Our laboratory studies how people guide robots with a sensing glove, and each test bench needs a robot side that follows the glove. We want a bench-mounted robotic hand with three fingers and an opposed thumb.

1. We need five hands a year.
2. Each digit measures 100 to 130 mm from knuckle to tip. It swings 20 degrees each way, bends 90 degrees at the knuckle and 90 at the middle joint, and has an end joint.
3. With one joint moving at a time, bends reach 105 deg/s and the swing 45 deg/s.
4. At the pad, 6 mm short of the tip, a digit presses with 6 N continuously and 10 N for a moment. Four digits together carry 1 kg, 0.25 kg each.
5. Our rack has twelve motor channels (24 V, 0.5 A peak) on a 24-way plug, and twelve two-channel 5 V encoder inputs on a 50-way ribbon with a 2.54 mm pitch connector. All motors together are rated at 30 W output at most.
6. The rack's stop button cuts motor power only, and the hand must not lose its position then. After power-up it finds its position without a jig.
7. The foot fits 200 by 110 mm, and digits may overhang it. No pose rises above 280 mm. The hand weighs 3 kg at most. It is screwed down from above into M4 threads, 6 mm deep, which we tap to its pattern.
8. The thumb's base angle can be reset by at least 25 degrees with hand tools.
9. Fingertips can be exchanged for sensor tips later without opening a joint. A damaged digit comes off as a unit.
10. It works daily in a clean, dry room, for a term without re-tensioning.
11. This is a premium instrument, and good motion comes before price. A university precision machine shop builds it, with one machinist, no milling cutter under 1 mm and no budget for dedicated moulds or dies.

---

## What a fingertip asks of the joints

I divide each digit into 40, 34 and 40 mm, which makes 114 mm. The pad then lies 108 mm from the knuckle and 68 mm from the middle joint. On a straight finger the knuckle needs 6 × 0.108 = 0.65 N m continuously and 10 × 0.108 = 1.08 N m for a moment. The payload of 0.25 kg is only 2.5 N per tip, so pressing decides the drive.

## Where twelve motors can go

Twelve channels give each digit three motors, so the end joint has to follow the middle one.

Motors inside the fingers don't fit. A suitable 16 mm gearmotor with encoder is 43 mm long. Even at a reach of 130 mm, the first phalanx has only 46 mm between its joint axes, which leaves 3 mm for both joints and a reduction. Cords from motors in the palm would fit, but they creep, and the brief rules out re-tensioning.

The motors could also sit in the palm and swing sideways with the finger. Their lower ends lie 82 mm below the knuckle and would sweep 82 × sin 20° = 28 mm each way, which is too much for fingers 62 mm apart. So the motors stand still, and gears carry three drives through the knuckle.

## Three drives through one knuckle

The swing and knuckle axes cross at one point, the apex of every bevel gear. Three nested shafts rise to it. The outer one turns a cup-shaped bevel fixed to the knuckle cross, which swings the finger. The other two drive idlers on the cross. One idler turns the finger's yoke, and the other turns a crank for the middle joint. All three pinion pairs are 1 to 2, so the shafts turn together when the finger swings.

Each bending motor gives 0.4 N m, 0.7 at peak, at 35 rpm. The 17 to 34 spur stage doubles the torque, and the bevels return to 1 to 1. After about 15 % loss, 0.68 and 1.2 N m remain, at 35 / 2 = 17.5 rpm or 105 deg/s. The swing motor gives 0.5 and 0.9 N m at 30 rpm through 4 to 1. That leaves 1.8 and 3.2 N m after losses, at 45 deg/s.

The swing drive is stronger because it also holds the reaction of the bending trains: 4 × middle torque − 2 × knuckle torque. With 6 N on a hooked finger I estimate 1.75 N m of its 1.8. The controller must keep to that limit, because full middle torque alone would ask for 2.7.

## Teeth the shop can make

The 1 mm cutter sets the bevels: stub teeth of module 1 for the swing and 1.2 for the bends. They are milled in 16MnCr5, hardened and lapped in pairs. The small spurs are hobbed at module 0.5. The bend pinion carries 0.7 N m / 4.25 mm = 165 N. Over a 2.5 mm face, with a form factor of 0.3, that is about 440 MPa at the tooth root at peak and 250 at rated torque. These are the hardest-worked teeth, so they are case-hardened.

The full tooth force is 175 N, and the gearhead may carry 60 N sideways. Each bend pinion therefore runs in its own bronze bushes above and below the teeth, and the motor shaft turns it. I estimate that the play of journals, bore, pilot and dowels together still leaves up to 50 N on the gearhead.

## Reaching the middle joint

More gears along the first phalanx would add backlash at every mesh, so I use a crank and rod of 8 mm radius. The crank pin is set at 45 degrees. Its lever is then 5.5 mm at the −2 degree stop, 8 mm in mid-travel and 5.7 mm at 90. A crank set square would reach dead centre.

Peak rod force is 1.2 N m / 5.5 mm = 220 N. The rod starts 19.3 mm left of centre, beside the gears, and crosses to the middle. This offset bends it most where its 5 by 5 mm crossing meets the middle bar, 16.3 mm from the pull: 220 × 16.3 / 20.8 mm³ = 170 MPa, so it is 7075, which yields at about 500. The notch at the 1.5 mm fillet and fatigue still have to be worked out. A barrel 17.4 mm long takes the couple of 220 × 19.3 mm = 4.2 N m. Its more loaded bush sees about 430 N over 3 × 4.9 mm, or 29 MPa, at peak only.

A crossed link inside the middle phalanx bends the end joint to about 77 degrees when the middle joint is at 90. The middle drive then carries the end joint's load too. On a straight finger the end joint turns about 0.75 times as fast as the middle one, so 6 N at the pad needs 6 × (68 + 0.75 × 34) mm = 0.56 N m of its 0.68, and 10 N needs 0.94 of its 1.2.

## Bones, frame and palm

At twenty digits a year, moulds and castings make no sense. Phalanges, yokes, links, lugs and the top and bearing plates are milled from 7075, and the housings, gear cases, posts and tip cores from 6061. The first two phalanges and the yoke are split so that the tools reach inside and the linkage can be closed in. Bushes are turned from phosphor bronze. Tip caps are milled ABS, as glue holds poorly on acetal, and each has a face of 1 mm nitrile rubber glued on.

Base, palm plate and brackets are laser-cut 5052 sheet, and the brackets are bent. One finger bracket serves all three places: a hole in its right flange sets a lean of 38 degrees, and one in its left flange sets 26. The thumb bracket has arc slots instead.

## Bought parts and leads

Gearmotors with encoders, ball bearings, ground pins, screws and connectors are bought. No wire enters a finger. Twelve six-core leads run from the motors to a junction board behind the palm plate. There the encoders go to the 50-way ribbon, with a ground wire beside each signal, and the motors to the 24-way plug. The two supplies stay separate, so the encoders keep counting after a stop.

## Assembly, homing and service

The nested shafts go into the top plate, and their wheels go on from below in the open. The cross with its bevels follows, held by two lugs. The gear case then closes underneath with motors and pinions already fitted. The finger is then slid onto the knuckle shaft, the right yoke closes it, and the housing follows.

At power-up each digit runs gently onto its stops. The middle phalanx's heel meets the first phalanx. One pin in the swing bevel, working in two slots, stops both swing and knuckle.

## Check against the brief

The grip trial under Payload and the holding test under Stop and homing are still to be done; they and the other open points below hold up the release of the model that follows.

- **Reach:** met, 114 mm within the 100 to 130 asked.
- **Ranges:** met for each joint alone: 20 degrees each way between the swing's stops, and 90 at both bends. In a fist the tip meets the palm before both bends reach 90 degrees.
- **Speed:** met at 105 and 45 deg/s, one joint at a time. Together the joints share the speed, so a fist takes up to 180 / 105 = 1.7 s.
- **Tip force:** to be tested. The rod's pull also helps to bend the knuckle, so on a straight finger the middle drive sets the limit: 0.68 / 0.0935 = 7.3 N and 1.2 / 0.0935 = 12.8 N. On a hooked finger the swing drive allows 6 × 1.8 / 1.75 = 6.2 N continuously and 6 × 3.2 / 1.75 = 11 N for a moment, but the weight of a leaning finger can take a few tenths of a newton, which may leave less than 6 N. That weight has to be added to the reaction before release; above 1.8 N m the swing needs a stronger gearmotor.
- **Payload:** met when the load is cradled: 2.5 N per tip asks the swing drive for 1.75 × 2.5 / 6 = 0.73 N m of its 1.8. Missed by friction alone. A bare plastic tip, with a coefficient of about 0.3, would hold 0.3 × 6 N, or 0.18 kg, so each cap has a rubber face. I expect about 0.6 from it, which is 0.37 kg at a tip that presses with 6 N. But the thumb alone has to answer three fingers, so the two sides press with 6 N each and hold 0.6 × 12 N, or 0.73 kg in all. For 1 kg the rubber must reach 9.8 / 12 = 0.82, and more where the press falls short of 6 N. A softer grade has to be found by trial on the objects used; the model has plain nitrile. The face will wear and need renewing.
- **Power and rack:** met. Rated output is 4 × 3 + 8 × 2 = 28 W of the 30 allowed, and each motor peaks at 0.5 A.
- **Stop and homing:** counting and homing are met by the separate supplies and the stops; holding is not shown. There are no brakes, so a loaded digit may sag, and up to 1 kg can drop on someone's hand. Each digit must be tested to hold its 0.25 kg, both cradled and gripped, with the 24 V off; if it gives way, the gearmotors need power-off brakes, which lengthen the modules and need a release supply that the rack's two plugs don't carry.
- **Foot and height:** met. The foot is 178 by 92 mm. The tallest finger reaches 135 + 114 = 249 mm.
- **Bench screws:** met, with 5 mm in the thread.
- **Mass:** estimated at 2.4 to 2.7 kg, to be weighed.
- **Thumb angle:** met, about 8 to 40 degrees. The slots go on to 68, but the swing motor meets the bench first.
- **Tips:** met, two set screws release one.
- **Digit removal:** met. The index finger shares its bolts with the thumb bracket, so the thumb comes off first.
- **A term's use:** to be tested. Nothing needs re-tensioning, but the wear of bevels and bushes has to be worked out first.
- **Volume and shop:** met for tooling, with no moulds or dies. Whether one machinist keeps up with five hands a year is to be worked out from the machining hours of one hand, then tested. Price is not costed.

Some weak spots remain. The knuckles are 50 mm wide. There are no joint sensors, and I expect about 2 degrees of gear backlash at the middle joint, with more from the motor's flat, the drive pin and the gearhead. Good motion comes first, so the total must be added up and put to the buyer; if it is too much, the joints need sensors or the gears a preload. The joints are unsealed. Neighbouring fingers can touch when they swing together, so the controller must keep them apart.

design.py (build123d, millimetres) builds the pieces and their assembly, and ends with product, the parts list, where each made piece names the folder of its shop programs. Its other words: bodies: what moves as one, the first standing still; joins: how the copies of a body hold; joints: a tree, each at 0 in the pose drawn; stops: copies that meet at the end of a range; loops: pins that close a linkage; couples: gears, screws, belts and cables; cables: drawn only; order: each copy with the way it comes from, and how far; show: about six seconds of the product at work; stands: false if it is held, hung or bolted down; mounted: what a wall, door or bench holds; part_of: the larger machine; yearly: how many are made in a year; spec: the ratings, loads, sizes and flows of such a product; drives: what moves each axis; tools: tool points with their payload. Part 1 of 3:

FILE: design.py
"""Four-fingered research hand: four equal finger modules, each with three gearmotors and a three-axis bevel gear knuckle."""
import functools
import math

from build123d import *


# ---- Digits. A module's origin is its knuckle: +z runs to the tip, -y is the palm side.
FIRST_LEN, MIDDLE_LEN, END_LEN = 40, 34, 40
SPREAD_MAX, BEND_MAX = 20, 90
OVERSTRETCH = 2  # knuckle and middle joint meet their homing stops this far past straight
PLAY = 0.03  # running clearance, taken off the shaft
PRESS = 0.02  # interference of hexagon seats
# A bush's interference, and how much over size its bore is cut. Pressing closes the bore by 0.013 to 0.018 in steel, 0.016 to 0.027 in the plates, and 0.008 to 0.011 in thin walls of light alloy.
IN_STEEL, IN_PLATE, IN_THIN_WALL = (PRESS, 0.02), (0.04, 0.03), (PRESS, 0.01)
TIGHT = 0.01  # bearing seats are reamed this much under; journals and g6 shafts are this much under a bearing's bore, and slide in
SLIP = 0.1  # room between milled flats
RELIEF = 0.2
END_PLAY = 0.05
LEAD_IN = 0.3
SUNK_HEAD = 2.24  # of a countersunk screw, in diameters
PITCH = {1.6: 0.35, 2: 0.4, 2.5: 0.45, 3: 0.5, 4: 0.7, 6: 1}
CLEAR = {1.6: 1.8, 2: 2.4, 2.5: 2.9, 3: 3.4, 4: 4.5, 6: 6.6}
DOWEL_D, PIN_D, SHAFT_D, SHAFT_ROOM, ARM_D = 2, 3, 4, 4.3, 7
PIN_ROOM = 0.02  # a pin is bonded into one of its holes with retaining compound, and slips into the others
DOWEL_ROOM, PIN_HOLE, SHAFT_HOLE = DOWEL_D + PIN_ROOM, PIN_D + PIN_ROOM, SHAFT_D + PIN_ROOM
DOWEL_FIT = DOWEL_D + TIGHT  # the m6 dowels that line up the pinions' bushes are pressed into gear case and bearing plate with retaining compound, and fit the top plate closely
DOWEL_IN, DOWEL_OUT, DOWEL_SPARE = 3.5, 2.5, 0.6  # a finger's dowels: the bonded length, the length that stands out, and the room under each end

# ---- Flanged ball bearings: bore, outside, width, flange, flange width, inner ring
END_BEARING = (3, 6, 2.5, 7.2, 0.6, 4.1)  # MF63ZZ
KNUCKLE_BEARING = (4, 10, 4, 11.6, 0.8, 5.6)  # MF104ZZ
HUB_BEARING = (7, 11, 3, 12.2, 0.6, 8.1)  # MF117ZZ
SLEEVE_BEARING = (12, 18, 4, 19.5, 0.8, 13.8)  # F6701ZZ
THIN_FLANGE = 0.4  # of the small bushes
COLLAR_D, COLLAR_LEN, COLLAR_FLANGE_D = 4.2, 3, 5  # pressed into each cheek round the joint pin; its flange bears on the inner ring or the bush, and sets the end play
JOINT_BUSH_D, JOINT_FLANGE_D, JOINT_FLANGE, JOINT_FLANGE_ROOM = 5, 6.5, 0.6, 7  # the rod loads the middle joint's left bush with 320 N at peak torque, which is 22 MPa

# ---- Housing
HOUSING_W, HOUSING_WALL, HOUSING_EDGE = 40, 2, 3
HOUSING_FRONT, HOUSING_BACK, HOUSING_TOP, HOUSING_END = -21, 5, -19.5, -92
FOOT_TOP, FOOT_HOLE_Z, FOOT_LEAD_IN = -83.3, -86, 1
FOOT_POCKET_W, FOOT_POCKET_FLOOR = 22, -89.5
FINGER_PIVOT_Y, FINGER_LOCK, THUMB_PIVOT_Y, THUMB_LOCK = -9, 9.5, -16, 19
LEDGE_X, LEDGE_Y, LEDGE_TOP = 16.3, -13.5, -58
LACING_HOLES, LACING_D = [(2, -34), (2, -73)], 2
FRONT_FLAT_SCREWS, FRONT_BUTTON_SCREWS = [(-8, -25), (0, -29.5), (8, -25)], [(-12, -30.5), (12, -30.5)]
PAD_W, PAD_T, PAD_TOP = 35, 1, -35

# ---- Top plate, gear case and lugs
CASE_W, CASE_FRONT, CASE_BACK = 35.9, HOUSING_FRONT + HOUSING_WALL, 33
PLATE_TOP, PLATE_UNDER, PLATE_BACK = -19, -22, 37
FLOOR_T, CASE_UNDER, CASE_WALL_Y = 3.5, -35, -14.5
FLOOR_SCREW = (-12, 30)  # a pan head screw in a spare fixing thread beside the pinion hub
WELL_UNDER, WELL_BACK, WELL_D = -39.5, (5, 7.5), 19  # inside the housing the floor steps down for the two bending stages
CASE_FLOOR, WELL_FLOOR = CASE_UNDER + FLOOR_T, WELL_UNDER + FLOOR_T
WHEEL_ROOM_D, WHEEL_ROOM_FLOOR = 30, -26.5  # the front wall is scalloped from above, clear of the spread wheel's tips
CASE_POST_IN, CASE_POST_Y = 12.3, (9.5, 17.5)  # two posts prop the top plate beside the rear lug
CASE_SCREWS, CASE_DOWELS, DOWEL_SLOT = [(-15, 13.5), (15, 13.5)], [(-11, -16.7), (11, -16.7)], 3
PLATE_SCREWS, PLATE_HOLES = [(-15, -16.3), (15, -16.3)], [(-13, 34), (13, 34), (-15.3, 22), (15.3, 22)]
PALM_LUG_R, PALM_LUG_IN, PALM_LUG_OUT, PALM_LUG_FIX = 9, -9, -13.3, -16.3
PALM_LUG_SIDE = [(PALM_LUG_IN, -12.8), (-12, -12.8), (-14, -14.8), (-14, PLATE_TOP), (-18.6, PLATE_TOP), (-18.6, -12.5), (-16, -12.5), (-16, -9.5), (PALM_LUG_OUT, -9.5)]
REAR_LUG_W, REAR_LUG_IN, REAR_LUG_OUT, REAR_LUG_TOP = 26, 19.8, 30.3, 6.3
SMALL_HOLE_D, OIL_HOLE, EDGE_HOLE_DEPTH = 1.5, (24, 0), 4  # an oil hole in the rear lug's side, and a hole in the back edge of the gear case
PALM_LUG_SCREW_X, REAR_LUG_SCREW, REAR_LUG_DOWEL_Y = 6, (8.5, 23.5), 27.8

# ---- The bearing plate hangs under the top plate; it carries the lower end of the outer sleeve, the knuckle wheel and the free ends of the bend pinions
BEARING_PLATE_TOP, BEARING_PLATE_UNDER, BEARING_PLATE_FRONT, BEARING_PLATE_NOSE = -26, -29, -13.9, (9.8, 8)
BEARING_PLATE_LEG = [(13.2, BEARING_PLATE_FRONT), (CASE_W / 2, BEARING_PLATE_FRONT), (CASE_W / 2, -4.5), (14.7, -4.5), (13.2, -7.8)]
BEARING_PLATE_SCREW, BEARING_PLATE_DOWEL = (15.3, -11.2), (16, -6.6)
PINION_JOURNAL, PINION_BUSH_D, PINION_FLANGE_D = (6, 3.3), 7.5, 8.5  # journal: diameter and length
OUTER_JOURNAL_D, SLEEVE_BUSH_D, SLEEVE_FLANGE_D = 10.6, 12.4, 14

# ---- Gearmotors: diameter, gearhead, motor and encoder lengths, pilot, bolt circle, shaft, its flat, its length
BEND_MOTOR = (16, 22, 16, 5, 6, 12, 3, 1, 12)
SPREAD_MOTOR = (22, 16, 13, 10, 10, 17, 4, 1.5, 14)
PILOT_LEN, FLAT_START = 2, 2.6  # from the gearhead's face
MOTOR_FACE = {"spread": CASE_UNDER, "knuckle": WELL_UNDER, "middle": WELL_UNDER}

# ---- Spur stage
SPUR_M, SPUR_FACE, SPUR_BACKLASH = 0.5, 2.5, 0.02
BEND_PINION_Z, BEND_WHEEL_Z = 17, 34
SPREAD_PINION_Z, SPREAD_WHEEL_Z = 28, 56
BEND_CENTRES, SPREAD_CENTRES = SPUR_M * (BEND_PINION_Z + BEND_WHEEL_Z) / 2, SPUR_M * (SPREAD_PINION_Z + SPREAD_WHEEL_Z) / 2
SPUR_LEVEL = {"spread": -25.7, "knuckle": -32, "middle": -35}  # underside of each wheel
MOTOR_ANGLE = {"spread": 90, "knuckle": -45, "middle": -135}  # round the module's axis
MOTOR_AT = {axis: tuple((SPREAD_CENTRES if axis == "spread" else BEND_CENTRES) * f(math.radians(a)) for f in (math.cos, math.sin)) for axis, a in MOTOR_ANGLE.items()}
# Each bend pinion runs in a bush on either side of its teeth. The two take the tooth force (175 N at peak torque, 15 MPa at most), and their flanges set its height.
# The foot bush is pressed into the bore that also centres the gearhead. Only the end of the motor's shaft lies in the flatted bore, and slides there. The play of journals, bore, pilot
# and dowels together pushes it aside by 0.03 at most; at about 1650 N/mm that is 50 N, whatever the torque, on a gearhead that is rated for a side load of 60 N.
PINION_NECK = {"spread": (8, PLATE_UNDER), "knuckle": (6.8, BEARING_PLATE_UNDER), "middle": (6.8, BEARING_PLATE_UNDER)}  # diameter, and the plate of the upper bush
FOOT_JOURNAL_D, FOOT_JOURNAL_LEN, FOOT_PLAY, FOOT_BUSH_LEN, FOOT_FLANGE_D, FOOT_FLANGE, PINION_END_PLAY, DRIVE_LEN = 4.6, 2.2, 0.02, 1.4, 7, 0.9, 0.1, 5
# The spread pinion's hub turns between the two plates. Its set screw reaches through the pinion's neck to the motor's flat; of 135 N at the teeth, the upper bush takes 100.
PINION_HUB_D, PINION_HUB_Z, PINION_HUB_EDGE, PINION_BOSS_D, HUB_SCREW_LEN, HUB_SCREW_ANGLE = 23.4, (-31.2, -26.2), 0.6, 11, 10, 40
HUB_SCREW_Z = sum(PINION_HUB_Z) / 2
# Each bend wheel runs by its hub in a bearing of the frame, and its shaft slides in it, so that the bevel always lies on its thrust face.
# Two round keys drive the middle sleeve; the inner shaft's cross pin lies in a slot of its wheel
KNUCKLE_HUB_LEN, WHEEL_HUB_LEN, WHEEL_BOSS, WHEEL_SHOULDER = 1.8, 3.4, (13, 0.4), (8, 0.3)
KEY_D, KEY_LEN, KEY_ROOM = 1.5, 4, 1.53
DRIVE_PIN_LEN, DRIVE_PIN_Z, DRIVE_SLOT = 10, -33.2, (11.6, 2.05, 2.2)  # the slot's length, width and depth

# ---- Bevel gears, all with their apex at the knuckle: teeth, mate's teeth, profile shift, face width, module, addendum.
# Every pair is 1 to 2, so the three shafts turn as one when the digit spreads, and the bends only turn the inner two in the outer sleeve.
BEVEL_BACKLASH, PRESSURE_ANGLE = 0.025, 20
INNER_FORM, OUTER_FORM = (1.2, 0.8), (1, 0.7)  # the finest stub teeth that a 1 mm cutter enters
TIP_RELIEF = (0.01, 0.4)  # depth and height; each pair is lapped together before it is fitted
INNER_PINION, INNER_WHEEL = (10, 20, 0.25, 3, *INNER_FORM), (20, 10, -0.25, 3, *INNER_FORM)
MID_PINION, MID_WHEEL = (13, 26, 0.25, 3.2, *INNER_FORM), (26, 13, -0.25, 3.2, *INNER_FORM)
OUTER_PINION, OUTER_WHEEL = (18, 36, 0.2, 2.3, *OUTER_FORM), (36, 18, -0.2, 2.3, *OUTER_FORM)
BUSH_FLANGE, SMALL_BUSH_D, IDLER_WEB, IDLER_FLANGE_D = 0.8, 5.6, 3, 16
# The idler bush is pressed into the middle idler and reaches forward to the cross's hub, so that both meshes lie within its length.
# The inner idler has a hub that reaches as far, and runs on its outside.
IDLER_BUSH_D, IDLER_BUSH_FRONT, INNER_IDLER_HUB = 11, 3.8, 14
IN_IDLER = (0.03, 0.02)  # the bore closes by 0.018; the seat grips with 140 MPa, and the teeth tilt it with 70 at peak torque
# The teeth push every bevel away from the apex, so each lies on its thrust face, and the end play is on the other side.
INNER_FRONT, INNER_BACK, MID_BACK, OUTER_BACK = 9.8, 13.2, 16.7, 18.7  # faces of the nested pinions, from the apex
MID_FRONT, OUTER_FRONT = INNER_BACK + BUSH_FLANGE, MID_BACK + BUSH_FLANGE
INNER_SHAFT_D, INNER_BUSH_D, MID_SLEEVE_D, OUTER_BUSH_D, SLEEVE_BUSH_LEN, SLEEVE_ROOM = 5, 6.4, 8, 9.6, 5, 0.3
SEAT_FLATS, SEAT_R = {"spread": 11, "crank": 7.5, "cross": 6}, 1.1  # each of these hubs is pressed on a milled hexagon, up to a shoulder
INNER_IDLER_FRONT = 5.9
IDLER_STEP = IDLER_WEB + BUSH_FLANGE
MID_IDLER_FRONT, SPREAD_WHEEL_FRONT = INNER_IDLER_FRONT + IDLER_STEP, INNER_IDLER_FRONT + 2 * IDLER_STEP
INNER_IDLER_BACK, MID_IDLER_BACK, CROSS_SHOULDER = INNER_IDLER_FRONT + IDLER_WEB, MID_IDLER_FRONT + IDLER_WEB, IDLER_BUSH_FRONT - 2 * END_PLAY
CUP_WALL, CUP_FLOOR_R, CUP_RIM, SPREAD_HUB_D, SPREAD_HUB_END, SPREAD_SCREW_AT = 10.5, 11, (12, 14.4), 24, 18.8, 16.6  # the spread bevel is a cup over both idlers
CROSS_HUB_D, CROSS_HUB_W, DIMPLE_D = 14, 12, 3.2  # the set screw's point sits in the dimple
YOKE_HUB_D, YOKE_SCREW_R, YOKE_SCREW_HOLE, CRANK_HUB_D = 13, 4.7, 2.2, 9.4
# A dowel clocks the yoke bevel on its yoke. With the finger straight, its dotted tooth stands between the two dotted teeth of the middle idler: this times the knuckle's stops
BEVEL_DOWEL_ANGLE, DOT_D, DOT_DEPTH = 45, 0.6, 0.2
YOKE_DOTS, IDLER_DOTS = [180], [270 + way * 180 / MID_WHEEL[0] for way in (-1, 1)]
# One pin through the spread bevel runs in a groove of the rear lug and in a slot of the middle idler: these are the stops of spread and knuckle
STOP_D, STOP_LEN, STOP_FRONT, STOP_R, STOP_SLOT_W, STOP_GROOVE = 2.5, 12, 10.5, 9.5, 2.7, 3

# ---- Yoke and first phalanx
YOKE_W, YOKE_IN, FIRST_D, BRIDGE_UNDER, BRIDGE_TOP = 50, 21, 22, 17, 20
FIRST_W, UPSTAND_IN, SEAM, FIRST_SCREW_Y, FIRST_SCREW_Z = 35, 13.5, 26.5, 5.5, 23.2
ROD_ROOM_X, ROD_ROOM_Y, ROD_ROOM_TOP = 3.5, -2.4, 34.5  # left of this x, the front of yoke and phalanx is cut back for the drive rod
LEFT_SCREW_Y, LEFT_DOWEL_Y = 4, 8.5
BRIDGE_ARCH, BRIDGE_ARCH_X = [(5, BRIDGE_UNDER), (8, 19, 5.2)], 9  # over the spread bevel's teeth
BRIDGE_SCREWS = [(-4, 1.3)]  # M3, up through the left bridge: the rod and the crank bevel pry that cheek outward with 2.8 N m at peak, 300 N on this screw
SEAM_DOWEL = [(8.7, 26.3)]  # between the two halves of the phalanx
BRIDGE_HOLE = (18, (BRIDGE_UNDER + BRIDGE_TOP) / 2)  # in the front of the right bridge
FIRST_CHEEK_IN, FIRST_TOP, FIRST_NOSE_R, FIRST_FLOOR, FOOT_FRONT = 14.45, FIRST_LEN + 9, 6, 28.6, -7.8
FIRST_BACK_IN, FIRST_WINDOW, FIRST_NOTCH, WALL_SCREW = 6.5, (11, 37, 41), (5.5, 8), (8.7, 31)
LINK_SLOT, LINK_LUG_OUT, LINK_LUG_R, WALL_CHAMFER = 5, 5.8, 2.6, 1.2

# ---- Linkage: the crank and rod are a parallelogram; the crossed link gives the end joint 0.85 of the middle joint's bend
CRANK_R, CRANK_ANGLE, CRANK_SEAT, CRANK_IN, CRANK_T, CRANK_BOSS, CRANK_EYE = 8, 45, 13.3, 16, 2, 5.6, 2
ROD_PIN = (-CRANK_R * math.cos(math.radians(CRANK_ANGLE)), CRANK_R * math.sin(math.radians(CRANK_ANGLE)))
ROD_OUT, ROD_EYE_W, ROD_LEG_W, ROD_W, ROD_T, ROD_EYE_R, ROD_CROSSING = -20.4, 2.2, 4.4, 6, 5, 3.2, (22.5, 27.5)
ROD_STEP, ROD_FILLET, ROD_SWEEP = 13, 1.5, 5.2  # under the step the leg passes the crank
BARREL_W, ROD_BUSH_D, ROD_BUSH_LEN, ROD_FLANGE_D, EYE_BUSH_PROUD = 17.4, 4.4, 4.5, 5.6, 0.1  # a bush at each end of the long upper eye takes the dog-leg's couple
LINK_FOOT, LINK_HEAD = (2.8, 4.4), (-5.8, 1.5)  # from the middle joint and from the end joint
LINK_LEN = math.dist(LINK_FOOT, (LINK_HEAD[0], LINK_HEAD[1] + MIDDLE_LEN))
LINK_T, LINK_W, LINK_EYE_R, LINK_HEAD_W = 4.6, 3.6, 2.4, 9.2

# ---- Middle phalanx, from the middle joint
MIDDLE_W, MIDDLE_IN, MIDDLE_FRONT, MIDDLE_BACK, MIDDLE_TOP, LEG_R = 28, 9.2, -11, 10, MIDDLE_LEN + 4.5, 5.8
MIDDLE_START, HEEL = ((FIRST_TOP - FIRST_LEN + y * math.sin(math.radians(OVERSTRETCH))) / math.cos(math.radians(OVERSTRETCH)) for y in (LEG_R, MIDDLE_BACK))  # at its stop the heel lies flat on the first phalanx
MIDDLE_TIP, MIDDLE_NOSE_R, LEG_KNEE = (-7.8, 6.8), 3, 5  # it tapers from knee and heel to its tip
FORK_FLOOR, WINDOW_W, WINDOW_Z = (24.2, 28.2), 14, 19  # the floor rises from front to back
TUNNEL_W, TUNNEL_Y, TUNNEL_FOOT = 8, (-4.5, 5.8), 7
ROD_SLOT, TAB_BACK, TAB_END = 6.8, -9.2, 2.6
SIDE_SCREWS = [(-7.3, 12.5), (-7.3, 17), (5.8, 23)]

# ---- End phalanx and tip, from the end joint
END_W, END_D, END_TOP, TONGUE_W, SHOULDER = 25, 13, 17, 17.5, (5.6, 2, 8.7)  # the shoulder: its height at the back, and where it levels out
NOTCH_W, NOTCH_BACK, NOTCH_TOP = 9.6, -1.2, 6.5
CORE_W, CORE_D, CORE_R, CORE_FOOT, CORE_TOP = 14, 8, 2.2, 9.5, 33
CAP_W, CAP_D, CAP_NOSE_R, CAP_EDGE_R, CAP_FLOOR = 23.5, 12.4, 5, 3, CORE_TOP + 0.5
TIP_PAD_W, TIP_PAD_Z = 17, (18, 38)  # between the cap's rounded edges, and past the start of its nose
CAP_SCREWS, TIP_SCREW_SEAT = [(0, 23), (0, 29.5)], 10
CORE_SCREWS, CORE_SCREW_LEN, CORE_GROOVE_D, CORE_GROOVE_END = [(-CORE_D / 2, 13), (CORE_D / 2, 13)], 8, 2.7, 4.2  # each set screw lies half in a groove of the core, and bears on its end

# ---- Palm. The palm plate's front face is y = 0, and the middle finger stands at x = 0.
BASE_X, BASE_Y, BASE_T, BASE_R, RIGHT_CORNER = (-93, 76), (-31, 61), 3, 4, (30, 80)
BASE_EAR, BASE_EAR_Y = 9, 31  # under the strut
BASE_WINDOW = ((-75, 13), (8, 49))  # it lies under the board, and clears its pins
BENCH_HOLES, BASE_HOLES = [(-27, -26), (-97, 56), (30, 34)], [(-88, 0), (56, 5)]  # the rear two lie behind post and strut, where a straight driver comes down beside the fingers
BENCH_SCREW_LEN = 8
PALM_X, PALM_Z, PALM_T = (-124, 80), (18, 59), 4
PALM_NOSE = [(-99, PALM_Z[1], 40), (PALM_X[0], 36, 18), (PALM_X[0], PALM_Z[0], 9)]
POST_X, POST_W, POST_Y, POST_D, POST_TOP, POST_BOLT_Z, POST_SCREW_Y = 30, 12, (-2, 27), 12, 56, 47, (3, 22)
STRUT_X, STRUT_W, STRUT_Y, STRUT_CHIN, STRUT_KNEE, STRUT_SCREW_Y = -93, 10, (34, 51), 38, 13, (38, 47)  # raked back from the plate's left bolt
FINGER_PITCH, FAN, PIVOT_BACK, PIVOT_Z, BOLT_Z = 62, 4, 17, 62, (-12, -27)
SHEET_T, SHEET_R, BRACKET_IN = 2, 2, HOUSING_W + 0.3  # the pivot screws draw the flanges in
BRACKET_DOWEL_X, BRACKET_DOWEL_Z = 11, -19.5  # two dowels set each bracket's fan
CLINCH_HOLE, CLINCH_SHANK, CLINCH_D, CLINCH_HIGH = 8.75, 1.4, 11, 4  # self-clinching nut M6
FINGER_FLANGE = [(0, -43), (11, -43, 3), (31, -14, 10), (34, 5.5, 4), (11.5, 5.5, 5), (7, -3, 2), (0, -3)]  # from the palm plate's back and the pivot's height
# A dowel through one flange sets a finger's lean: the hole on the right leans it further back than the one on the left.
LEANS, LEAN_HOLE_ANGLE, LEAN_SIDE = {1: 38, -1: 26}, 38, {"index": 1, "second": -1, "ring": -1}
WASHER_T, SMALL_WASHER_T = 1.6, 0.5
THUMB_PIVOT, THUMB_SLOT, THUMB_Z, THUMB_REACH, THUMB_CROWN = (-11, 22), (8, 68), (16, 59), 38, (-26, 50)

# ---- Junction board behind the palm plate; its plugs lift clear of the finger brackets
BOARD_AT, BOARD_L, BOARD_W, BOARD_T, BOARD_R, BOARD_LIFT, BOARD_HOLES = (-31, 39), 108, 35, 1.6, 2, 3.5, (101, 28)
SOCKET_X, SOCKET_Y, SOCKET_SIZE, HEADER_Y, HEADER_SIZE = {"ring": -39.5, "thumb": -22.2, "second": 22.2, "index": 39.5}, -5, (16, 8.3, 9.3), 8.5, (71.2, 8.9, 9)
MOTOR_HEADER_SIZE = (26, *SOCKET_SIZE[1:])

# ---- A nylon P-clip grips the thumb's leads; the thin base plate takes an M3 screw and washer for it
CLIP_D = 6  # diameter of the cable or bundle that it holds
CLIP_W = 10  # width of the band
CLIP_T = 1.2  # thickness of the band
CLIP_BEND = 1  # inner radius of the upper leg's bend
CLIP_HOLE = 4.4  # screw hole
CLIP_HX = 11.0  # from the cable's axis to the screw
CLIP_END = 16.0  # from the cable's axis to the legs' end
CLIP_SCREW, CLIP_LEGS, BUNDLE_R = (30, 51.5), 2 * CLIP_T + 0.2, 1.5
CLIP_LOOP = (CLIP_SCREW[1] + CLIP_HX, BASE_T + CLIP_T + CLIP_D / 2)

# ---- Leads, one from each gearmotor to its module's plug. A route lists corners, each with the step from one lead to the next, or None where they are bundled.
LEAD_D, LEAD_R, LEAD_PITCH = 3, 9.2, 4
ROUTES = {"ring": [], "second": [], "index": [((58, 54, 27), (8, 0, -3.8)), ((8, 58, 32), (4, 0, -3.8))],
          "thumb": [((88, -16, 14), (0, 0, 3.2)), ((88, 15, 16), (0, -1.6, 3.2)), ((88, 40, 55), (0, -1, 5)), ((48, 70, 28), (-4, 9, -1)),
                    ((44, *CLIP_LOOP), None), ((-20, *CLIP_LOOP), None), ((-52, 70, 28), (3.5, 9.4, 0))]}

# ---- Pose: x, fan and lean of each module, then spread, knuckle and middle joint
DIGITS = {"index": (FINGER_PITCH, FAN, LEANS[1], 1, 33, 26), "second": (0, 0, LEANS[-1], 2, 21, 49), "ring": (-FINGER_PITCH, -FAN, LEANS[-1], 8, 53, 41), "thumb": (FINGER_PITCH, 0, 37, -8, 0, 44)}
FINGERS = ("index", "second", "ring")

X, Y, Z = Vector(1, 0, 0), Vector(0, 1, 0), Vector(0, 0, 1)
ADD, CUT, KEEP = Mode.ADD, Mode.SUBTRACT, Mode.INTERSECT
UNDER = (Align.CENTER, Align.CENTER, Align.MAX)


# ---------------------------------------------------------------- features
def polar(r, degrees):
    return r * math.cos(math.radians(degrees)), r * math.sin(math.radians(degrees))


def turned(point, degrees):
    return polar(math.hypot(*point), math.degrees(math.atan2(point[1], point[0])) + degrees)


def both(half):
    return -half, half


def at_x(x, points):
    return [(x, y, z) for y, z in points]


def at_y(y, points):
    return [(x, y, z) for x, z in points]


def at_z(z, points):
    return [(x, y, z) for x, y in points]


def outline(points):
    """A face through corners (u, v) or (u, v, radius)."""
    face = Face(Wire.make_polygon([p[:2] for p in points]))
    for u, v, *radius in points:
        if radius:
            face = face.fillet_2d(radius[0], [face.vertices().sort_by_distance((u, v, 0))[0]])
    return face if face.normal_at().Z > 0 else -face


def block(xs, ys, zs, mode=ADD):
    with Locations((min(xs), min(ys), min(zs))):
        Box(*(abs(b - a) for a, b in (xs, ys, zs)), align=Align.MIN, mode=mode)


def across(sketch, xs, mode=ADD):
    """Extrudes a side view (y, z) between two x."""
    extrude(Plane.YZ.offset(min(xs)) * sketch, abs(xs[1] - xs[0]), X, mode=mode)


def through(sketch, ys, mode=ADD):
    """Extrudes a front view (x, z) between two y."""
    extrude(Plane.XZ.offset(-min(ys)) * sketch, abs(ys[1] - ys[0]), Y, mode=mode)


def upright(sketch, zs, mode=ADD):
    """Extrudes a top view (x, y) between two z."""
    extrude(Plane.XY.offset(min(zs)) * sketch, abs(zs[1] - zs[0]), Z, mode=mode)


def rounded(xs, ys, r):
    return outline([(xs[0], ys[0], r), (xs[1], ys[0], r), (xs[1], ys[1], r), (xs[0], ys[1], r)])


def spin(profile, mode=ADD):
    """Revolves corners (r, z) about the z axis."""
    revolve(Plane.XZ * outline(profile), Axis.Z, mode=mode)


def facing(points, way):
    """Places whose z axis points out of a face."""
    return [Plane(p, z_dir=way).location for p in points]


def drill(points, way, d, depth, lead_in=0):
    with Locations(*facing(points, way)):
        Cylinder(d / 2, depth, align=UNDER, mode=CUT)
        if lead_in:
            Cone(d / 2 - lead_in, d / 2 + lead_in, 2 * lead_in, align=UNDER, mode=CUT)


def dowel_hole(points, way, length):
    drill(points, way, DOWEL_ROOM, length + DOWEL_SPARE, LEAD_IN)


def core_depth(size, depth):
    return depth + 1.6 * PITCH[size]


def tap(points, way, size, depth):
    drill(points, way, size - PITCH[size], core_depth(size, depth))
    drill(points, way, size, depth)


def countersink(points, way, size, depth):
    drill(points, way, CLEAR[size], depth, (SUNK_HEAD * size - CLEAR[size]) / 2)


def head_room(size):
    return {1.6: 3.3, 2: 4.2}[size]


def counterbore(points, way, size, sunk, depth):
    drill(points, way, CLEAR[size], depth)
    drill(points, way, head_room(size), sunk)


def flange_room(bearing):
    return math.ceil(bearing[3] * 2 + 0.5) / 2


def bearing_seat(points, way, bearing, depth):
    """A bore for a flanged bearing, whose flange lies flush."""
    drill(points, way, bearing[1] - TIGHT, depth)
    drill(points, way, flange_room(bearing), bearing[4])


def seat_section(name, more=0):
    """The hexagon by which a hub is driven; it has a corner on +x."""
    return outline([(*polar((SEAT_FLATS[name] + more) / math.sqrt(3), 60 * k), SEAT_R + more / 2) for k in range(6)])


def stop_slot(low, high):
    """The stop pin meets its ends at two angles."""
    spare = math.degrees((STOP_SLOT_W - STOP_D) / 2 / STOP_R)
    with BuildSketch(mode=Mode.PRIVATE) as slot:
        SlotArc(Edge.make_circle(STOP_R, start_angle=low + spare, end_angle=high - spare), STOP_SLOT_W)
    return slot.sketch


def flatted_bore(d, flat):
    """A sliding fit on a shaft whose flat lies on +x."""
    with BuildSketch(mode=Mode.PRIVATE) as bore:
        Circle(d / 2)
        with Locations((flat + TIGHT / 2, 0)):
            Rectangle(d, d, align=(Align.MIN, Align.CENTER), mode=CUT)
    return bore.sketch


def mill_seat(name, zs):
    with BuildSketch(mode=Mode.PRIVATE) as waste:
        Circle(SEAT_FLATS[name])
        add(seat_section(name, PRESS), mode=CUT)
    upright(waste.sketch, zs, CUT)


# ---------------------------------------------------------------- gear teeth
def spur_outline(teeth):
    """Involute teeth, one of them on +x."""
    pitch_r, angle = SPUR_M * teeth / 2, math.radians(PRESSURE_ANGLE)
    base_r, root_r, tip_r = pitch_r * math.cos(angle), pitch_r - 1.25 * SPUR_M, pitch_r + SPUR_M

    def flank(r, side, more=0):
        roll = math.acos(min(base_r / r, 1))
        half = (math.pi * SPUR_M / 2 - SPUR_BACKLASH) / (2 * pitch_r) + math.tan(angle) - angle - math.tan(roll) + roll
        return polar(r, side * math.degrees(half + more / r))

    foot_r, step = max(base_r, root_r + 0.5 * SPUR_M), 360 / teeth
    root = {side: flank(root_r, side, 0.2 * SPUR_M) for side in (-1, 1)}
    tooth = [Edge.make_three_point_arc(*(flank(r, side) for r in (foot_r, pitch_r, tip_r))) for side in (-1, 1)]
    tooth += [Edge.make_line(root[side], flank(foot_r, side)) for side in (-1, 1)]
    tooth += [Edge.make_line(flank(tip_r, -1), flank(tip_r, 1)), Edge.make_line(root[1], turned(root[-1], step))]
    return Face(Wire([edge.rotate(Axis.Z, k * step) for k in range(teeth) for edge in tooth]))


def bevel_cone(gear):
    """Pitch angle, cone distance, addendum and the small end's scale."""
    teeth, mate, shift, face, module, addendum = gear
    distance = module * math.hypot(teeth, mate) / 2
    return math.atan2(teeth, mate), distance, (addendum + shift) * module, 1 - face / distance


def bevel_gap(gear):
    """Half a tooth gap at the large end, as (width, height over the pitch cone): its root, then points of the spherical involute with its tip relief."""
    teeth, _, shift, _, module, stub = gear
    pitch, distance, addendum, _ = bevel_cone(gear)
    angle, (relief, relieved) = math.radians(PRESSURE_ANGLE), TIP_RELIEF
    base, foot = math.asin(math.sin(pitch) * math.cos(angle)), addendum - 2 * stub * module

    def involute(cone):
        cone = max(cone, base)
        return math.acos(min(math.cos(cone) / math.cos(base), 1)) / math.sin(base) - math.acos(min(math.tan(base) / math.tan(cone), 1))

    flank = []
    for height in (foot + (addendum + 0.3 - foot) * k / 8 for k in range(9)):
        cone = pitch + math.atan(height / distance)
        thinned = BEVEL_BACKLASH + 2 * relief * max(1 + (height - addendum) / relieved, 0) ** 2
        half = (math.pi / 2 - 2 * shift * math.tan(angle) + thinned / module) / teeth + involute(cone) - involute(pitch)
        x, y, z = math.sin(cone) * math.cos(half), math.sin(cone) * math.sin(half), math.cos(cone)
        reach = distance / (x * math.sin(pitch) + z * math.cos(pitch))
        flank.append((y * reach, (x * math.cos(pitch) - z * math.sin(pitch)) * reach))
    slope = Edge.make_spline(flank).tangent_at(0)
    return [(0, flank[0][1] - flank[0][0] * min((1 - max(slope.X, 0)) / slope.Y, math.cos(pitch))), *flank]


def bevel_rim(gear, front, back):
    """Corners (r, z) of the blank: front face, front cone, tips, back cone, back face."""
    pitch, distance, addendum, small = bevel_cone(gear)
    r, z = distance * math.sin(pitch) + addendum * math.cos(pitch), distance * math.cos(pitch) - addendum * math.sin(pitch)
    return [(r * small - (front - z * small) / math.tan(pitch), front), (r * small, z * small), (r, z), (r - (back - z) / math.tan(pitch), back)]


def bevel_heel(gear, hub):
    """Where the back cone meets a hub."""
    pitch, distance, _, _ = bevel_cone(gear)
    return hub / 2, (distance - hub / 2 * math.sin(pitch)) / math.cos(pitch)


def bevel_phase(gear):
    """Pinions have a gap on +x, wheels a tooth."""
    return 180 / gear[0] if gear[0] > gear[1] else 0


def cut_bevel_teeth(gear):
    pitch, distance, _, small = bevel_cone(gear)
    root, *flank = bevel_gap(gear)
    other = [(-w, h) for w, h in flank]
    along = Vector(math.sin(pitch), 0, math.cos(pitch))
    sections = []
    for size in (small - 0.7 / distance, 1 + 0.15 / distance):
        a, b, low = [(w * size, h * size) for w, h in flank], [(w * size, h * size) for w, h in other], (0, root[1] * size)
        edges = [Edge.make_spline(a), Edge.make_line(a[-1], b[-1]), Edge.make_spline(b[::-1]), Edge.make_three_point_arc(b[0], low, a[0])]
        sections.append(Plane(along * distance * size, x_dir=-Y, z_dir=along) * Wire(edges))
    with PolarLocations(0, gear[0], bevel_phase(gear)):
        add(Solid.make_loft(sections, ruled=True), mode=CUT)


def timing_dots(gear, angles):
    """Points on the heels of teeth; each looks away from the apex."""
    pitch, distance, _, _ = bevel_cone(gear)
    return [Vector(*polar(math.sin(pitch), angle), math.cos(pitch)) * distance for angle in angles]


def mark_teeth(gear, angles):
    for dot in timing_dots(gear, angles):
        drill([dot], dot, DOT_D, DOT_DEPTH)


def tube_end(outside, bore, z, way=1, lead_in=LEAD_IN):
    """Corners of a shank's end at z, with a lead-in outside; way is -1 where the metal lies above z."""
    return [(outside / 2, z - way * lead_in), (outside / 2 - lead_in, z), (bore / 2, z)]


def seat_end(name, outside, bore, z):
    """The end of a hexagon seat, whose lead-in runs under the flats."""
    return tube_end(outside, bore, z, lead_in=(outside - SEAT_FLATS[name]) / 2 + RELIEF)


def seat_span(axis):
    """Where a nested shaft carries its spur wheel, from the apex."""
    return -SPUR_LEVEL[axis] - SPUR_FACE, -SPUR_LEVEL[axis] + {"spread": RELIEF, "knuckle": 0, "middle": WHEEL_HUB_LEN}[axis]


# Half sections of the turned blanks, as corners (r, z).
INNER_RIM = bevel_rim(INNER_PINION, INNER_FRONT, INNER_BACK)
INNER_BUSH_END, OUTER_BUSH_END = MID_FRONT + SLEEVE_BUSH_LEN + 0.5, OUTER_FRONT + SLEEVE_BUSH_LEN + 0.5
INNER_END, MID_END, OUTER_JOURNAL, OUTER_END = seat_span("middle")[1], seat_span("knuckle")[1], seat_span("spread")[1], seat_span("knuckle")[0] - KNUCKLE_HUB_LEN - RELIEF
MID_BORE, OUTER_BORE, OUTER_SHANK = INNER_SHAFT_D + SLEEVE_ROOM, MID_SLEEVE_D + SLEEVE_ROOM, SLEEVE_BEARING[0] - TIGHT
INNER_SHAFT = [(0, INNER_RIM[1][1] + INNER_RIM[1][0] * math.tan(math.radians(30))), *INNER_RIM[1:], ((INNER_SHAFT_D - PLAY) / 2, INNER_BACK), *tube_end(INNER_SHAFT_D - PLAY, 0, INNER_END)]
MID_SLEEVE = [(INNER_BUSH_D / 2, MID_FRONT), *bevel_rim(MID_PINION, MID_FRONT, MID_BACK), ((MID_SLEEVE_D - PLAY) / 2, MID_BACK), *tube_end(MID_SLEEVE_D - PLAY, MID_BORE, MID_END),
              (MID_BORE / 2, INNER_BUSH_END), (INNER_BUSH_D / 2, INNER_BUSH_END)]
OUTER_RIM = bevel_rim(OUTER_PINION, OUTER_FRONT - 0.5, OUTER_BACK)  # the flange of its bush lies in a recess
OUTER_SLEEVE = [(OUTER_BUSH_D / 2, OUTER_FRONT), (OUTER_RIM[0][0], OUTER_FRONT), *OUTER_RIM, (6.8, OUTER_BACK), (6.8, -PLATE_TOP), (OUTER_SHANK / 2, -PLATE_TOP),
                *tube_end(OUTER_SHANK, 0, OUTER_JOURNAL, lead_in=(OUTER_SHANK - OUTER_JOURNAL_D + PLAY) / 2)[:2], *tube_end(OUTER_JOURNAL_D - PLAY, OUTER_BORE, OUTER_END),
                (OUTER_BORE / 2, OUTER_BUSH_END), (OUTER_BUSH_D / 2, OUTER_BUSH_END)]
INNER_IDLER = [*tube_end(INNER_IDLER_HUB, IDLER_BUSH_D, IDLER_BUSH_FRONT, -1)[::-1], (INNER_IDLER_HUB / 2, INNER_IDLER_FRONT),
               *bevel_rim(INNER_WHEEL, INNER_IDLER_FRONT, INNER_IDLER_BACK), (IDLER_BUSH_D / 2, INNER_IDLER_BACK)]
MID_IDLER = [(IDLER_BUSH_D / 2, MID_IDLER_FRONT), *bevel_rim(MID_WHEEL, MID_IDLER_FRONT, MID_IDLER_FRONT + 0.5), (10.5, MID_IDLER_BACK), (IDLER_BUSH_D / 2, MID_IDLER_BACK)]
SPREAD_RIM = bevel_rim(OUTER_WHEEL, CUP_WALL, CUP_RIM[0])
SPREAD_WHEEL = [(SEAT_FLATS["cross"] / 2 - RELIEF, SPREAD_WHEEL_FRONT), (CUP_FLOOR_R, SPREAD_WHEEL_FRONT), *SPREAD_RIM, *tube_end(2 * SPREAD_RIM[-1][0], SPREAD_HUB_D, CUP_RIM[1], lead_in=0.6),
                *tube_end(SPREAD_HUB_D, SEAT_FLATS["cross"] - 2 * RELIEF, SPREAD_HUB_END)]
YOKE_BEVEL = [(SMALL_BUSH_D / 2, MID_FRONT), *bevel_rim(MID_PINION, MID_FRONT, MID_BACK)[:3], bevel_heel(MID_PINION, YOKE_HUB_D), *tube_end(YOKE_HUB_D, SMALL_BUSH_D, YOKE_IN)]
CRANK_BEVEL = [(SMALL_BUSH_D / 2, INNER_FRONT), *bevel_rim(INNER_PINION, INNER_FRONT, INNER_BACK)[:3], bevel_heel(INNER_PINION, CRANK_HUB_D), *seat_end("crank", CRANK_HUB_D, SMALL_BUSH_D, CRANK_IN + CRANK_T)]
CROSS_FRONT, CROSS_BACK, CROSS_JOURNAL = PALM_LUG_IN + KNUCKLE_BEARING[4] + 2 * END_PLAY, REAR_LUG_IN - KNUCKLE_BEARING[4], SHAFT_D - TIGHT
CROSS = [*tube_end(CROSS_JOURNAL, 0, CROSS_FRONT - 4.2, -1)[::-1], (CROSS_JOURNAL / 2, CROSS_FRONT), (2.7, CROSS_FRONT), (2.7, CROSS_FRONT + 0.5), (CROSS_HUB_D / 2, CROSS_FRONT + 0.5),
         *tube_end(CROSS_HUB_D, ARM_D - PLAY, CROSS_SHOULDER), *seat_end("cross", ARM_D - PLAY, CROSS_JOURNAL, CROSS_BACK), *tube_end(CROSS_JOURNAL, 0, CROSS_BACK + 4.2)]


def bush_section(fitted_bore, outside, length, flange_d, flange, fit=IN_STEEL):
    """A flanged bush as it is turned: the flange's bearing side is z = 0, and the body runs to +z."""
    press, bore, taper = fit[0], fitted_bore + fit[1], 0.5 if length > 2 else LEAD_IN
    return [(bore / 2, -flange), (flange_d / 2, -flange), (flange_d / 2, 0), ((outside + press) / 2, 0), ((outside + press) / 2, length - taper), (outside / 2 - 0.15, length), (bore / 2, length)]


HUB_FACE, BEARING_PLATE_T = CROSS_HUB_W / 2 + END_PLAY, BEARING_PLATE_TOP - BEARING_PLATE_UNDER
INNER_BUSH = bush_section(INNER_SHAFT_D, INNER_BUSH_D, SLEEVE_BUSH_LEN, 7.6, BUSH_FLANGE)
OUTER_BUSH = bush_section(MID_SLEEVE_D, OUTER_BUSH_D, SLEEVE_BUSH_LEN, 11.2, BUSH_FLANGE)
IDLER_BUSH = [*bush_section(ARM_D, IDLER_BUSH_D, IDLER_WEB, IDLER_FLANGE_D, BUSH_FLANGE, IN_IDLER)[:4], ((IDLER_BUSH_D + IN_IDLER[0]) / 2, IDLER_WEB),
              ((IDLER_BUSH_D - PLAY) / 2, IDLER_WEB + 0.5), *tube_end(IDLER_BUSH_D - PLAY, ARM_D + IN_IDLER[1], MID_IDLER_BACK - IDLER_BUSH_FRONT)]
IDLER_WASHER = (IDLER_BUSH_D + SLIP, IDLER_FLANGE_D, BUSH_FLANGE)
YOKE_BUSH = bush_section(SHAFT_HOLE, SMALL_BUSH_D, YOKE_IN + 2 - MID_FRONT, 7, MID_FRONT - HUB_FACE)
CRANK_BUSH = bush_section(SHAFT_HOLE, SMALL_BUSH_D, YOKE_IN - INNER_FRONT, 6.6, INNER_FRONT - HUB_FACE)
PINION_BUSH = bush_section(PINION_JOURNAL[0], PINION_BUSH_D, BEARING_PLATE_T, PINION_FLANGE_D, THIN_FLANGE, IN_PLATE)
SLEEVE_BUSH = bush_section(OUTER_JOURNAL_D, SLEEVE_BUSH_D, BEARING_PLATE_T, SLEEVE_FLANGE_D, THIN_FLANGE, IN_PLATE)
ROD_BUSH = bush_section(PIN_HOLE, ROD_BUSH_D, ROD_BUSH_LEN, ROD_FLANGE_D, THIN_FLANGE)
EYE_BUSH = bush_section(PIN_HOLE, ROD_BUSH_D, ROD_EYE_W + EYE_BUSH_PROUD, ROD_FLANGE_D, THIN_FLANGE)
PIN_COLLAR = bush_section(PIN_HOLE, COLLAR_D, COLLAR_LEN, COLLAR_FLANGE_D, THIN_FLANGE, IN_THIN_WALL)
JOINT_BUSH = bush_section(PIN_HOLE, JOINT_BUSH_D, MIDDLE_W / 2 - MIDDLE_IN - JOINT_FLANGE, JOINT_FLANGE_D, JOINT_FLANGE, IN_THIN_WALL)
BEND_FOOT_BUSH = bush_section(FOOT_JOURNAL_D, BEND_MOTOR[4], FOOT_BUSH_LEN, FOOT_FLANGE_D, FOOT_FLANGE, IN_THIN_WALL)


# ---------------------------------------------------------------- knuckle gears
def revolved(profile):
    with BuildPart() as part:
        spin(profile)
    return part.part


def bevel_gear(profile, gear, seat=None, span=None):
    with BuildPart() as part:
        spin(profile)
        cut_bevel_teeth(gear)
        if seat:
            mill_seat(seat, span)
    return part.part


def make_inner_bevel_shaft():
    with BuildPart() as part:
        spin(INNER_SHAFT)
        cut_bevel_teeth(INNER_PINION)
        drill([(INNER_SHAFT_D / 2, 0, -DRIVE_PIN_Z)], X, DOWEL_ROOM, INNER_SHAFT_D)
    return part.part


KEYS = [(x, 0) for x in both(MID_SLEEVE_D / 2)]


def make_middle_bevel_sleeve():
    with BuildPart() as part:
        spin(MID_SLEEVE)
        cut_bevel_teeth(MID_PINION)
        drill(at_z(MID_END, KEYS), Z, KEY_ROOM, KEY_LEN + RELIEF)
    return part.part


def make_outer_bevel_sleeve():
    return bevel_gear(OUTER_SLEEVE, OUTER_PINION, "spread", seat_span("spread"))


def make_inner_idler_bevel():
    return bevel_gear(INNER_IDLER, INNER_WHEEL)


KNUCKLE_STOPS = [bend * MID_PINION[0] / MID_PINION[1] for bend in (-OVERSTRETCH, BEND_MAX)]  # as the idler turns on the cross


def make_middle_idler_bevel():
    with BuildPart() as part:
        spin(MID_IDLER)
        cut_bevel_teeth(MID_WHEEL)
        upright(stop_slot(*KNUCKLE_STOPS), (MID_IDLER_FRONT - 1, SPREAD_WHEEL_FRONT), CUT)
        mark_teeth(MID_WHEEL, IDLER_DOTS)
    return part.part


def make_crank_bevel():
    return bevel_gear(CRANK_BEVEL, INNER_PINION, "crank", (CRANK_SEAT, CRANK_IN + CRANK_T))


def spread_bore():
    return Rot(Z=90) * seat_section("cross")


def make_spread_bevel():
    """Pressed on the cross; its set screw sits in a dimple there, and holds the thrust of the whole stack."""
    with BuildPart() as part:
        spin(SPREAD_WHEEL)
        cut_bevel_teeth(OUTER_WHEEL)
        upright(spread_bore(), (SPREAD_WHEEL_FRONT, SPREAD_HUB_END), CUT)
        drill([(-SPREAD_HUB_D / 2, 0, SPREAD_SCREW_AT)], -X, 3, SPREAD_HUB_D / 2)  # M3 set screw
        drill([(STOP_R, 0, SPREAD_WHEEL_FRONT)], -Z, STOP_D + PIN_ROOM, SPREAD_HUB_END - SPREAD_WHEEL_FRONT)
    return part.part


YOKE_SCREWS, BEVEL_DOWEL = [polar(YOKE_SCREW_R, 90 * k) for k in range(4)], [polar(YOKE_SCREW_R, BEVEL_DOWEL_ANGLE)]


def make_yoke_bevel():
    with BuildPart() as part:
        spin(YOKE_BEVEL)
        cut_bevel_teeth(MID_PINION)
        tap(at_z(YOKE_IN, YOKE_SCREWS), Z, 2, 4.6)
        dowel_hole(at_z(YOKE_IN, [turned(*BEVEL_DOWEL, 180)]), Z, DOWEL_IN)
        mark_teeth(MID_PINION, YOKE_DOTS)
    return part.part


CROSS_FLAT = (SEAT_FLATS["cross"] + PRESS) / 2


def make_cross():
    """Lies along the spread axis; the knuckle shaft is bonded through its hub. The arm is hardened and ground where the idlers' bush runs."""
    with BuildPart() as part:
        spin(CROSS)
        for side in (-1, 1):
            block((side * CROSS_HUB_W / 2, side * CROSS_HUB_D), both(CROSS_HUB_D), both(CROSS_HUB_D), CUT)
        mill_seat("cross", (SPREAD_WHEEL_FRONT, CROSS_BACK))
        drill([(CROSS_HUB_W / 2, 0, 0)], X, SHAFT_HOLE, CROSS_HUB_W, LEAD_IN)
        with Locations(*facing([(0, -CROSS_FLAT, SPREAD_SCREW_AT)], -Y)):
            Cone(0, DIMPLE_D / 2, DIMPLE_D / 2, align=UNDER, mode=CUT)
    return part.part


def make_outer_bush():
    return revolved(OUTER_BUSH)

def make_inner_bush():
    return revolved(INNER_BUSH)


def make_idler_bush():
    """Carries both idlers; its wide flange takes their thrust."""
    return revolved(IDLER_BUSH)


def make_idler_washer():
    """Passes the inner idler's thrust to the middle one."""
    return make_ring(*IDLER_WASHER)


def make_yoke_bush():
    return revolved(YOKE_BUSH)


def make_crank_bush():
    return revolved(CRANK_BUSH)


# ---------------------------------------------------------------- spur stage
KNUCKLE_HUB = [(0, 0), ((OUTER_JOURNAL_D - PLAY) / 2, 0), *tube_end(OUTER_JOURNAL_D - PLAY, 0, SPUR_FACE + KNUCKLE_HUB_LEN)]
WHEEL_TOP = SPUR_FACE + WHEEL_BOSS[1]
WHEEL_HUB = [(0, WHEEL_TOP), (WHEEL_BOSS[0] / 2, WHEEL_TOP), (WHEEL_BOSS[0] / 2, 0), (WHEEL_SHOULDER[0] / 2, 0), (WHEEL_SHOULDER[0] / 2, -WHEEL_SHOULDER[1]),
             ((HUB_BEARING[0] - TIGHT) / 2, -WHEEL_SHOULDER[1]), *tube_end(HUB_BEARING[0] - TIGHT, 0, -WHEEL_HUB_LEN, -1)]


def spur_teeth(axis):
    return (SPREAD_WHEEL_Z, SPREAD_PINION_Z) if axis == "spread" else (BEND_WHEEL_Z, BEND_PINION_Z)


def motor_of(axis):
    return SPREAD_MOTOR if axis == "spread" else BEND_MOTOR


def pinion_bore():
    return flatted_bore(*BEND_MOTOR[6:8])


def pinion_shoulders(axis):
    """The two ends of its neck, from the teeth's underside."""
    foot = PINION_HUB_Z[0] if axis == "spread" else WELL_FLOOR + FOOT_FLANGE + PINION_END_PLAY
    return tuple(round(z - SPUR_LEVEL[axis], 2) for z in (foot, PINION_NECK[axis][1] - THIN_FLANGE - PINION_END_PLAY))


def pinion_section(axis):
    """The neck, with a journal above it, and on a bend pinion one below."""
    neck, (foot, shoulder) = PINION_NECK[axis][0] - PLAY * (axis == "spread"), pinion_shoulders(axis)
    lower, upper = FOOT_JOURNAL_D - FOOT_PLAY, PINION_JOURNAL[0] - PLAY
    start = tube_end(neck, 0, foot, -1)[::-1] if axis == "spread" else [*tube_end(lower, 0, foot - FOOT_JOURNAL_LEN, -1)[::-1], (lower / 2, foot), (neck / 2, foot)]
    return [*start, (neck / 2, shoulder), (upper / 2, shoulder), *tube_end(upper, 0, shoulder + PINION_JOURNAL[1])]


def drive_start(axis):
    """Where the flatted bore begins, from the teeth's underside."""
    return MOTOR_FACE[axis] + BEND_MOTOR[8] - DRIVE_LEN - SPUR_LEVEL[axis]


def motor_pinion(axis):
    """The flat at the end of its motor's shaft drives a bend pinion; lower down the bore is round, and clears the shaft."""
    section, shaft, teeth = pinion_section(axis), motor_of(axis)[6], spur_teeth(axis)[1]
    low, high = section[0][1], section[-1][1]
    with BuildPart() as part:
        upright(spur_outline(teeth), (0, SPUR_FACE))
        top = SPUR_M * (teeth + 2) / 2 - LEAD_IN
        spin([(0, 0), (top + SPUR_FACE, 0), (top, SPUR_FACE), (0, SPUR_FACE)], KEEP)  # leads the teeth into mesh
        spin(section)
        if axis == "spread":
            drill([(0, 0, low)], -Z, shaft, high - low)
            drill([(PINION_NECK[axis][0] / 2, 0, HUB_SCREW_Z - SPUR_LEVEL[axis])], X, 3 + SLIP, PINION_NECK[axis][0] / 2)
        else:
            upright(pinion_bore(), (low, high), CUT)
            drill([(0, 0, low)], -Z, shaft + RELIEF, drive_start(axis) - low)
    return part.part


def make_spread_wheel():
    with BuildPart() as part:
        upright(spur_outline(SPREAD_WHEEL_Z), (0, SPUR_FACE))
        upright(seat_section("spread"), (0, SPUR_FACE), CUT)
    return part.part


def make_knuckle_wheel():
    high = KNUCKLE_HUB[-1][1]
    with BuildPart() as part:
        upright(spur_outline(BEND_WHEEL_Z), (0, SPUR_FACE))
        spin(KNUCKLE_HUB)
        drill([(0, 0, 0)], -Z, MID_SLEEVE_D, high)
        drill(at_z(0, KEYS), -Z, KEY_ROOM, high)
    return part.part


def drive_slot():
    with BuildSketch(mode=Mode.PRIVATE) as slot:
        SlotOverall(*DRIVE_SLOT[:2])
    return slot.sketch


def make_middle_wheel():
    with BuildPart() as part:
        upright(spur_outline(BEND_WHEEL_Z), (0, SPUR_FACE))
        spin(WHEEL_HUB)
        drill([(0, 0, WHEEL_TOP)], Z, INNER_SHAFT_D, WHEEL_TOP + WHEEL_HUB_LEN)
        upright(drive_slot(), (WHEEL_TOP - DRIVE_SLOT[2], WHEEL_TOP), CUT)
    return part.part


def make_spread_pinion():
    return motor_pinion("spread")


HUB_LOW, HUB_HIGH = (round(z - SPUR_LEVEL["spread"], 2) for z in PINION_HUB_Z)
PINION_HUB = [*tube_end(PINION_HUB_D, PINION_NECK["spread"][0], HUB_LOW, -1, PINION_HUB_EDGE)[::-1], *tube_end(PINION_HUB_D, PINION_BOSS_D, HUB_HIGH, 1, PINION_HUB_EDGE),
              (PINION_BOSS_D / 2, 0), (PINION_NECK["spread"][0] / 2, 0)]


def make_pinion_hub():
    """Its boss lies against the underside of the teeth, and keeps it clear of the spread wheel."""
    with BuildPart() as part:
        spin(PINION_HUB)
        drill([(PINION_HUB_D / 2, 0, HUB_SCREW_Z - SPUR_LEVEL["spread"])], X, 3, PINION_HUB_D / 2)  # M3
    return part.part


def make_bend_pinion():
    return motor_pinion("knuckle")


def make_lower_bend_pinion():
    return motor_pinion("middle")


def make_pinion_bush():
    return revolved(PINION_BUSH)


def make_bend_foot_bush():
    return revolved(BEND_FOOT_BUSH)


def make_sleeve_bush():
    """The outer sleeve runs in its upper half, and the knuckle wheel's hub in its lower."""
    return revolved(SLEEVE_BUSH)


# ---------------------------------------------------------------- module frame
def pair(x, y):
    return [(-x, y), (x, y)]


MOTOR_SCREWS = [(x + dx, y, MOTOR_FACE[axis] + FLOOR_T) for axis, (x, y) in MOTOR_AT.items() for dx in both(motor_of(axis)[5] / 2)]
PALM_LUG_SCREWS, REAR_LUG_SCREWS, LUG_DOWELS = pair(PALM_LUG_SCREW_X, PALM_LUG_FIX), pair(*REAR_LUG_SCREW), [(0, PALM_LUG_FIX), (0, REAR_LUG_DOWEL_Y)]
BEARING_PLATE_SCREWS, BEARING_PLATE_DOWELS = pair(*BEARING_PLATE_SCREW), pair(*BEARING_PLATE_DOWEL)
BEND_PINIONS = [MOTOR_AT["knuckle"], MOTOR_AT["middle"]]
FINGER_PIVOT_HOLE, THUMB_PIVOT_HOLE, THUMB_LOCK_HOLE = (FINGER_PIVOT_Y, FOOT_HOLE_Z), (THUMB_PIVOT_Y, FOOT_HOLE_Z), (THUMB_PIVOT_Y, FOOT_HOLE_Z + THUMB_LOCK)
LEAN_HOLE = tuple(at + by for at, by in zip(FINGER_PIVOT_HOLE, polar(FINGER_LOCK, LEAN_HOLE_ANGLE)))


def housing(thumb):
    """The thumb's differs from a finger's only by the holes in its sides."""
    half, inside = HOUSING_W / 2, HOUSING_W / 2 - HOUSING_WALL
    with BuildPart() as part:
        upright(outline([(-half, HOUSING_FRONT, HOUSING_EDGE), (half, HOUSING_FRONT, HOUSING_EDGE), (half, HOUSING_BACK), (-half, HOUSING_BACK)]), (HOUSING_END, HOUSING_TOP))
        for side in (-1, 1):
            through(outline([(side * half, HOUSING_END), (side * half, HOUSING_END + FOOT_LEAD_IN), (side * (half - FOOT_LEAD_IN), HOUSING_END)]), (HOUSING_FRONT, HOUSING_BACK), CUT)
        through(rounded(both(inside), (FOOT_TOP, 0), 3.2), (LEDGE_Y, HOUSING_BACK), CUT)
        through(rounded(both(FOOT_POCKET_W / 2), (FOOT_POCKET_FLOOR, 0), 3.2), (CASE_FRONT, HOUSING_BACK), CUT)
        ledges = [(LEDGE_X, FOOT_TOP, 3.2), (LEDGE_X, LEDGE_TOP - 4, 3.2), (inside, LEDGE_TOP, 3.2), (inside, 0)]
        through(outline(ledges + [(-x, *rest) for x, *rest in ledges[::-1]]), (CASE_FRONT, LEDGE_Y), CUT)
        countersink(at_y(HOUSING_FRONT, FRONT_FLAT_SCREWS), -Y, 2, HOUSING_WALL)
        drill(at_y(HOUSING_FRONT, FRONT_BUTTON_SCREWS), -Y, CLEAR[2.5], HOUSING_WALL)
        for side in (-1, 1):
            tap(at_x(side * half, [THUMB_PIVOT_HOLE if thumb else FINGER_PIVOT_HOLE]), side * X, 3, 7)
            if thumb:
                drill(at_x(side * half, [THUMB_LOCK_HOLE]), side * X, 3, half - LEDGE_X)  # M3
            else:
                drill(at_x(side * half, [LEAN_HOLE]), side * X, DOWEL_ROOM, half)
                drill(at_x(side * half, LACING_HOLES), side * X, LACING_D, HOUSING_WALL)
    return part.part


def make_housing():
    return housing(False)


def make_thumb_housing():
    return housing(True)


def make_palm_pad():
    with BuildPart() as part:
        upright(rounded(both(PAD_W / 2), (HOUSING_END, PAD_TOP), 0.5), (0, PAD_T))
    return part.part
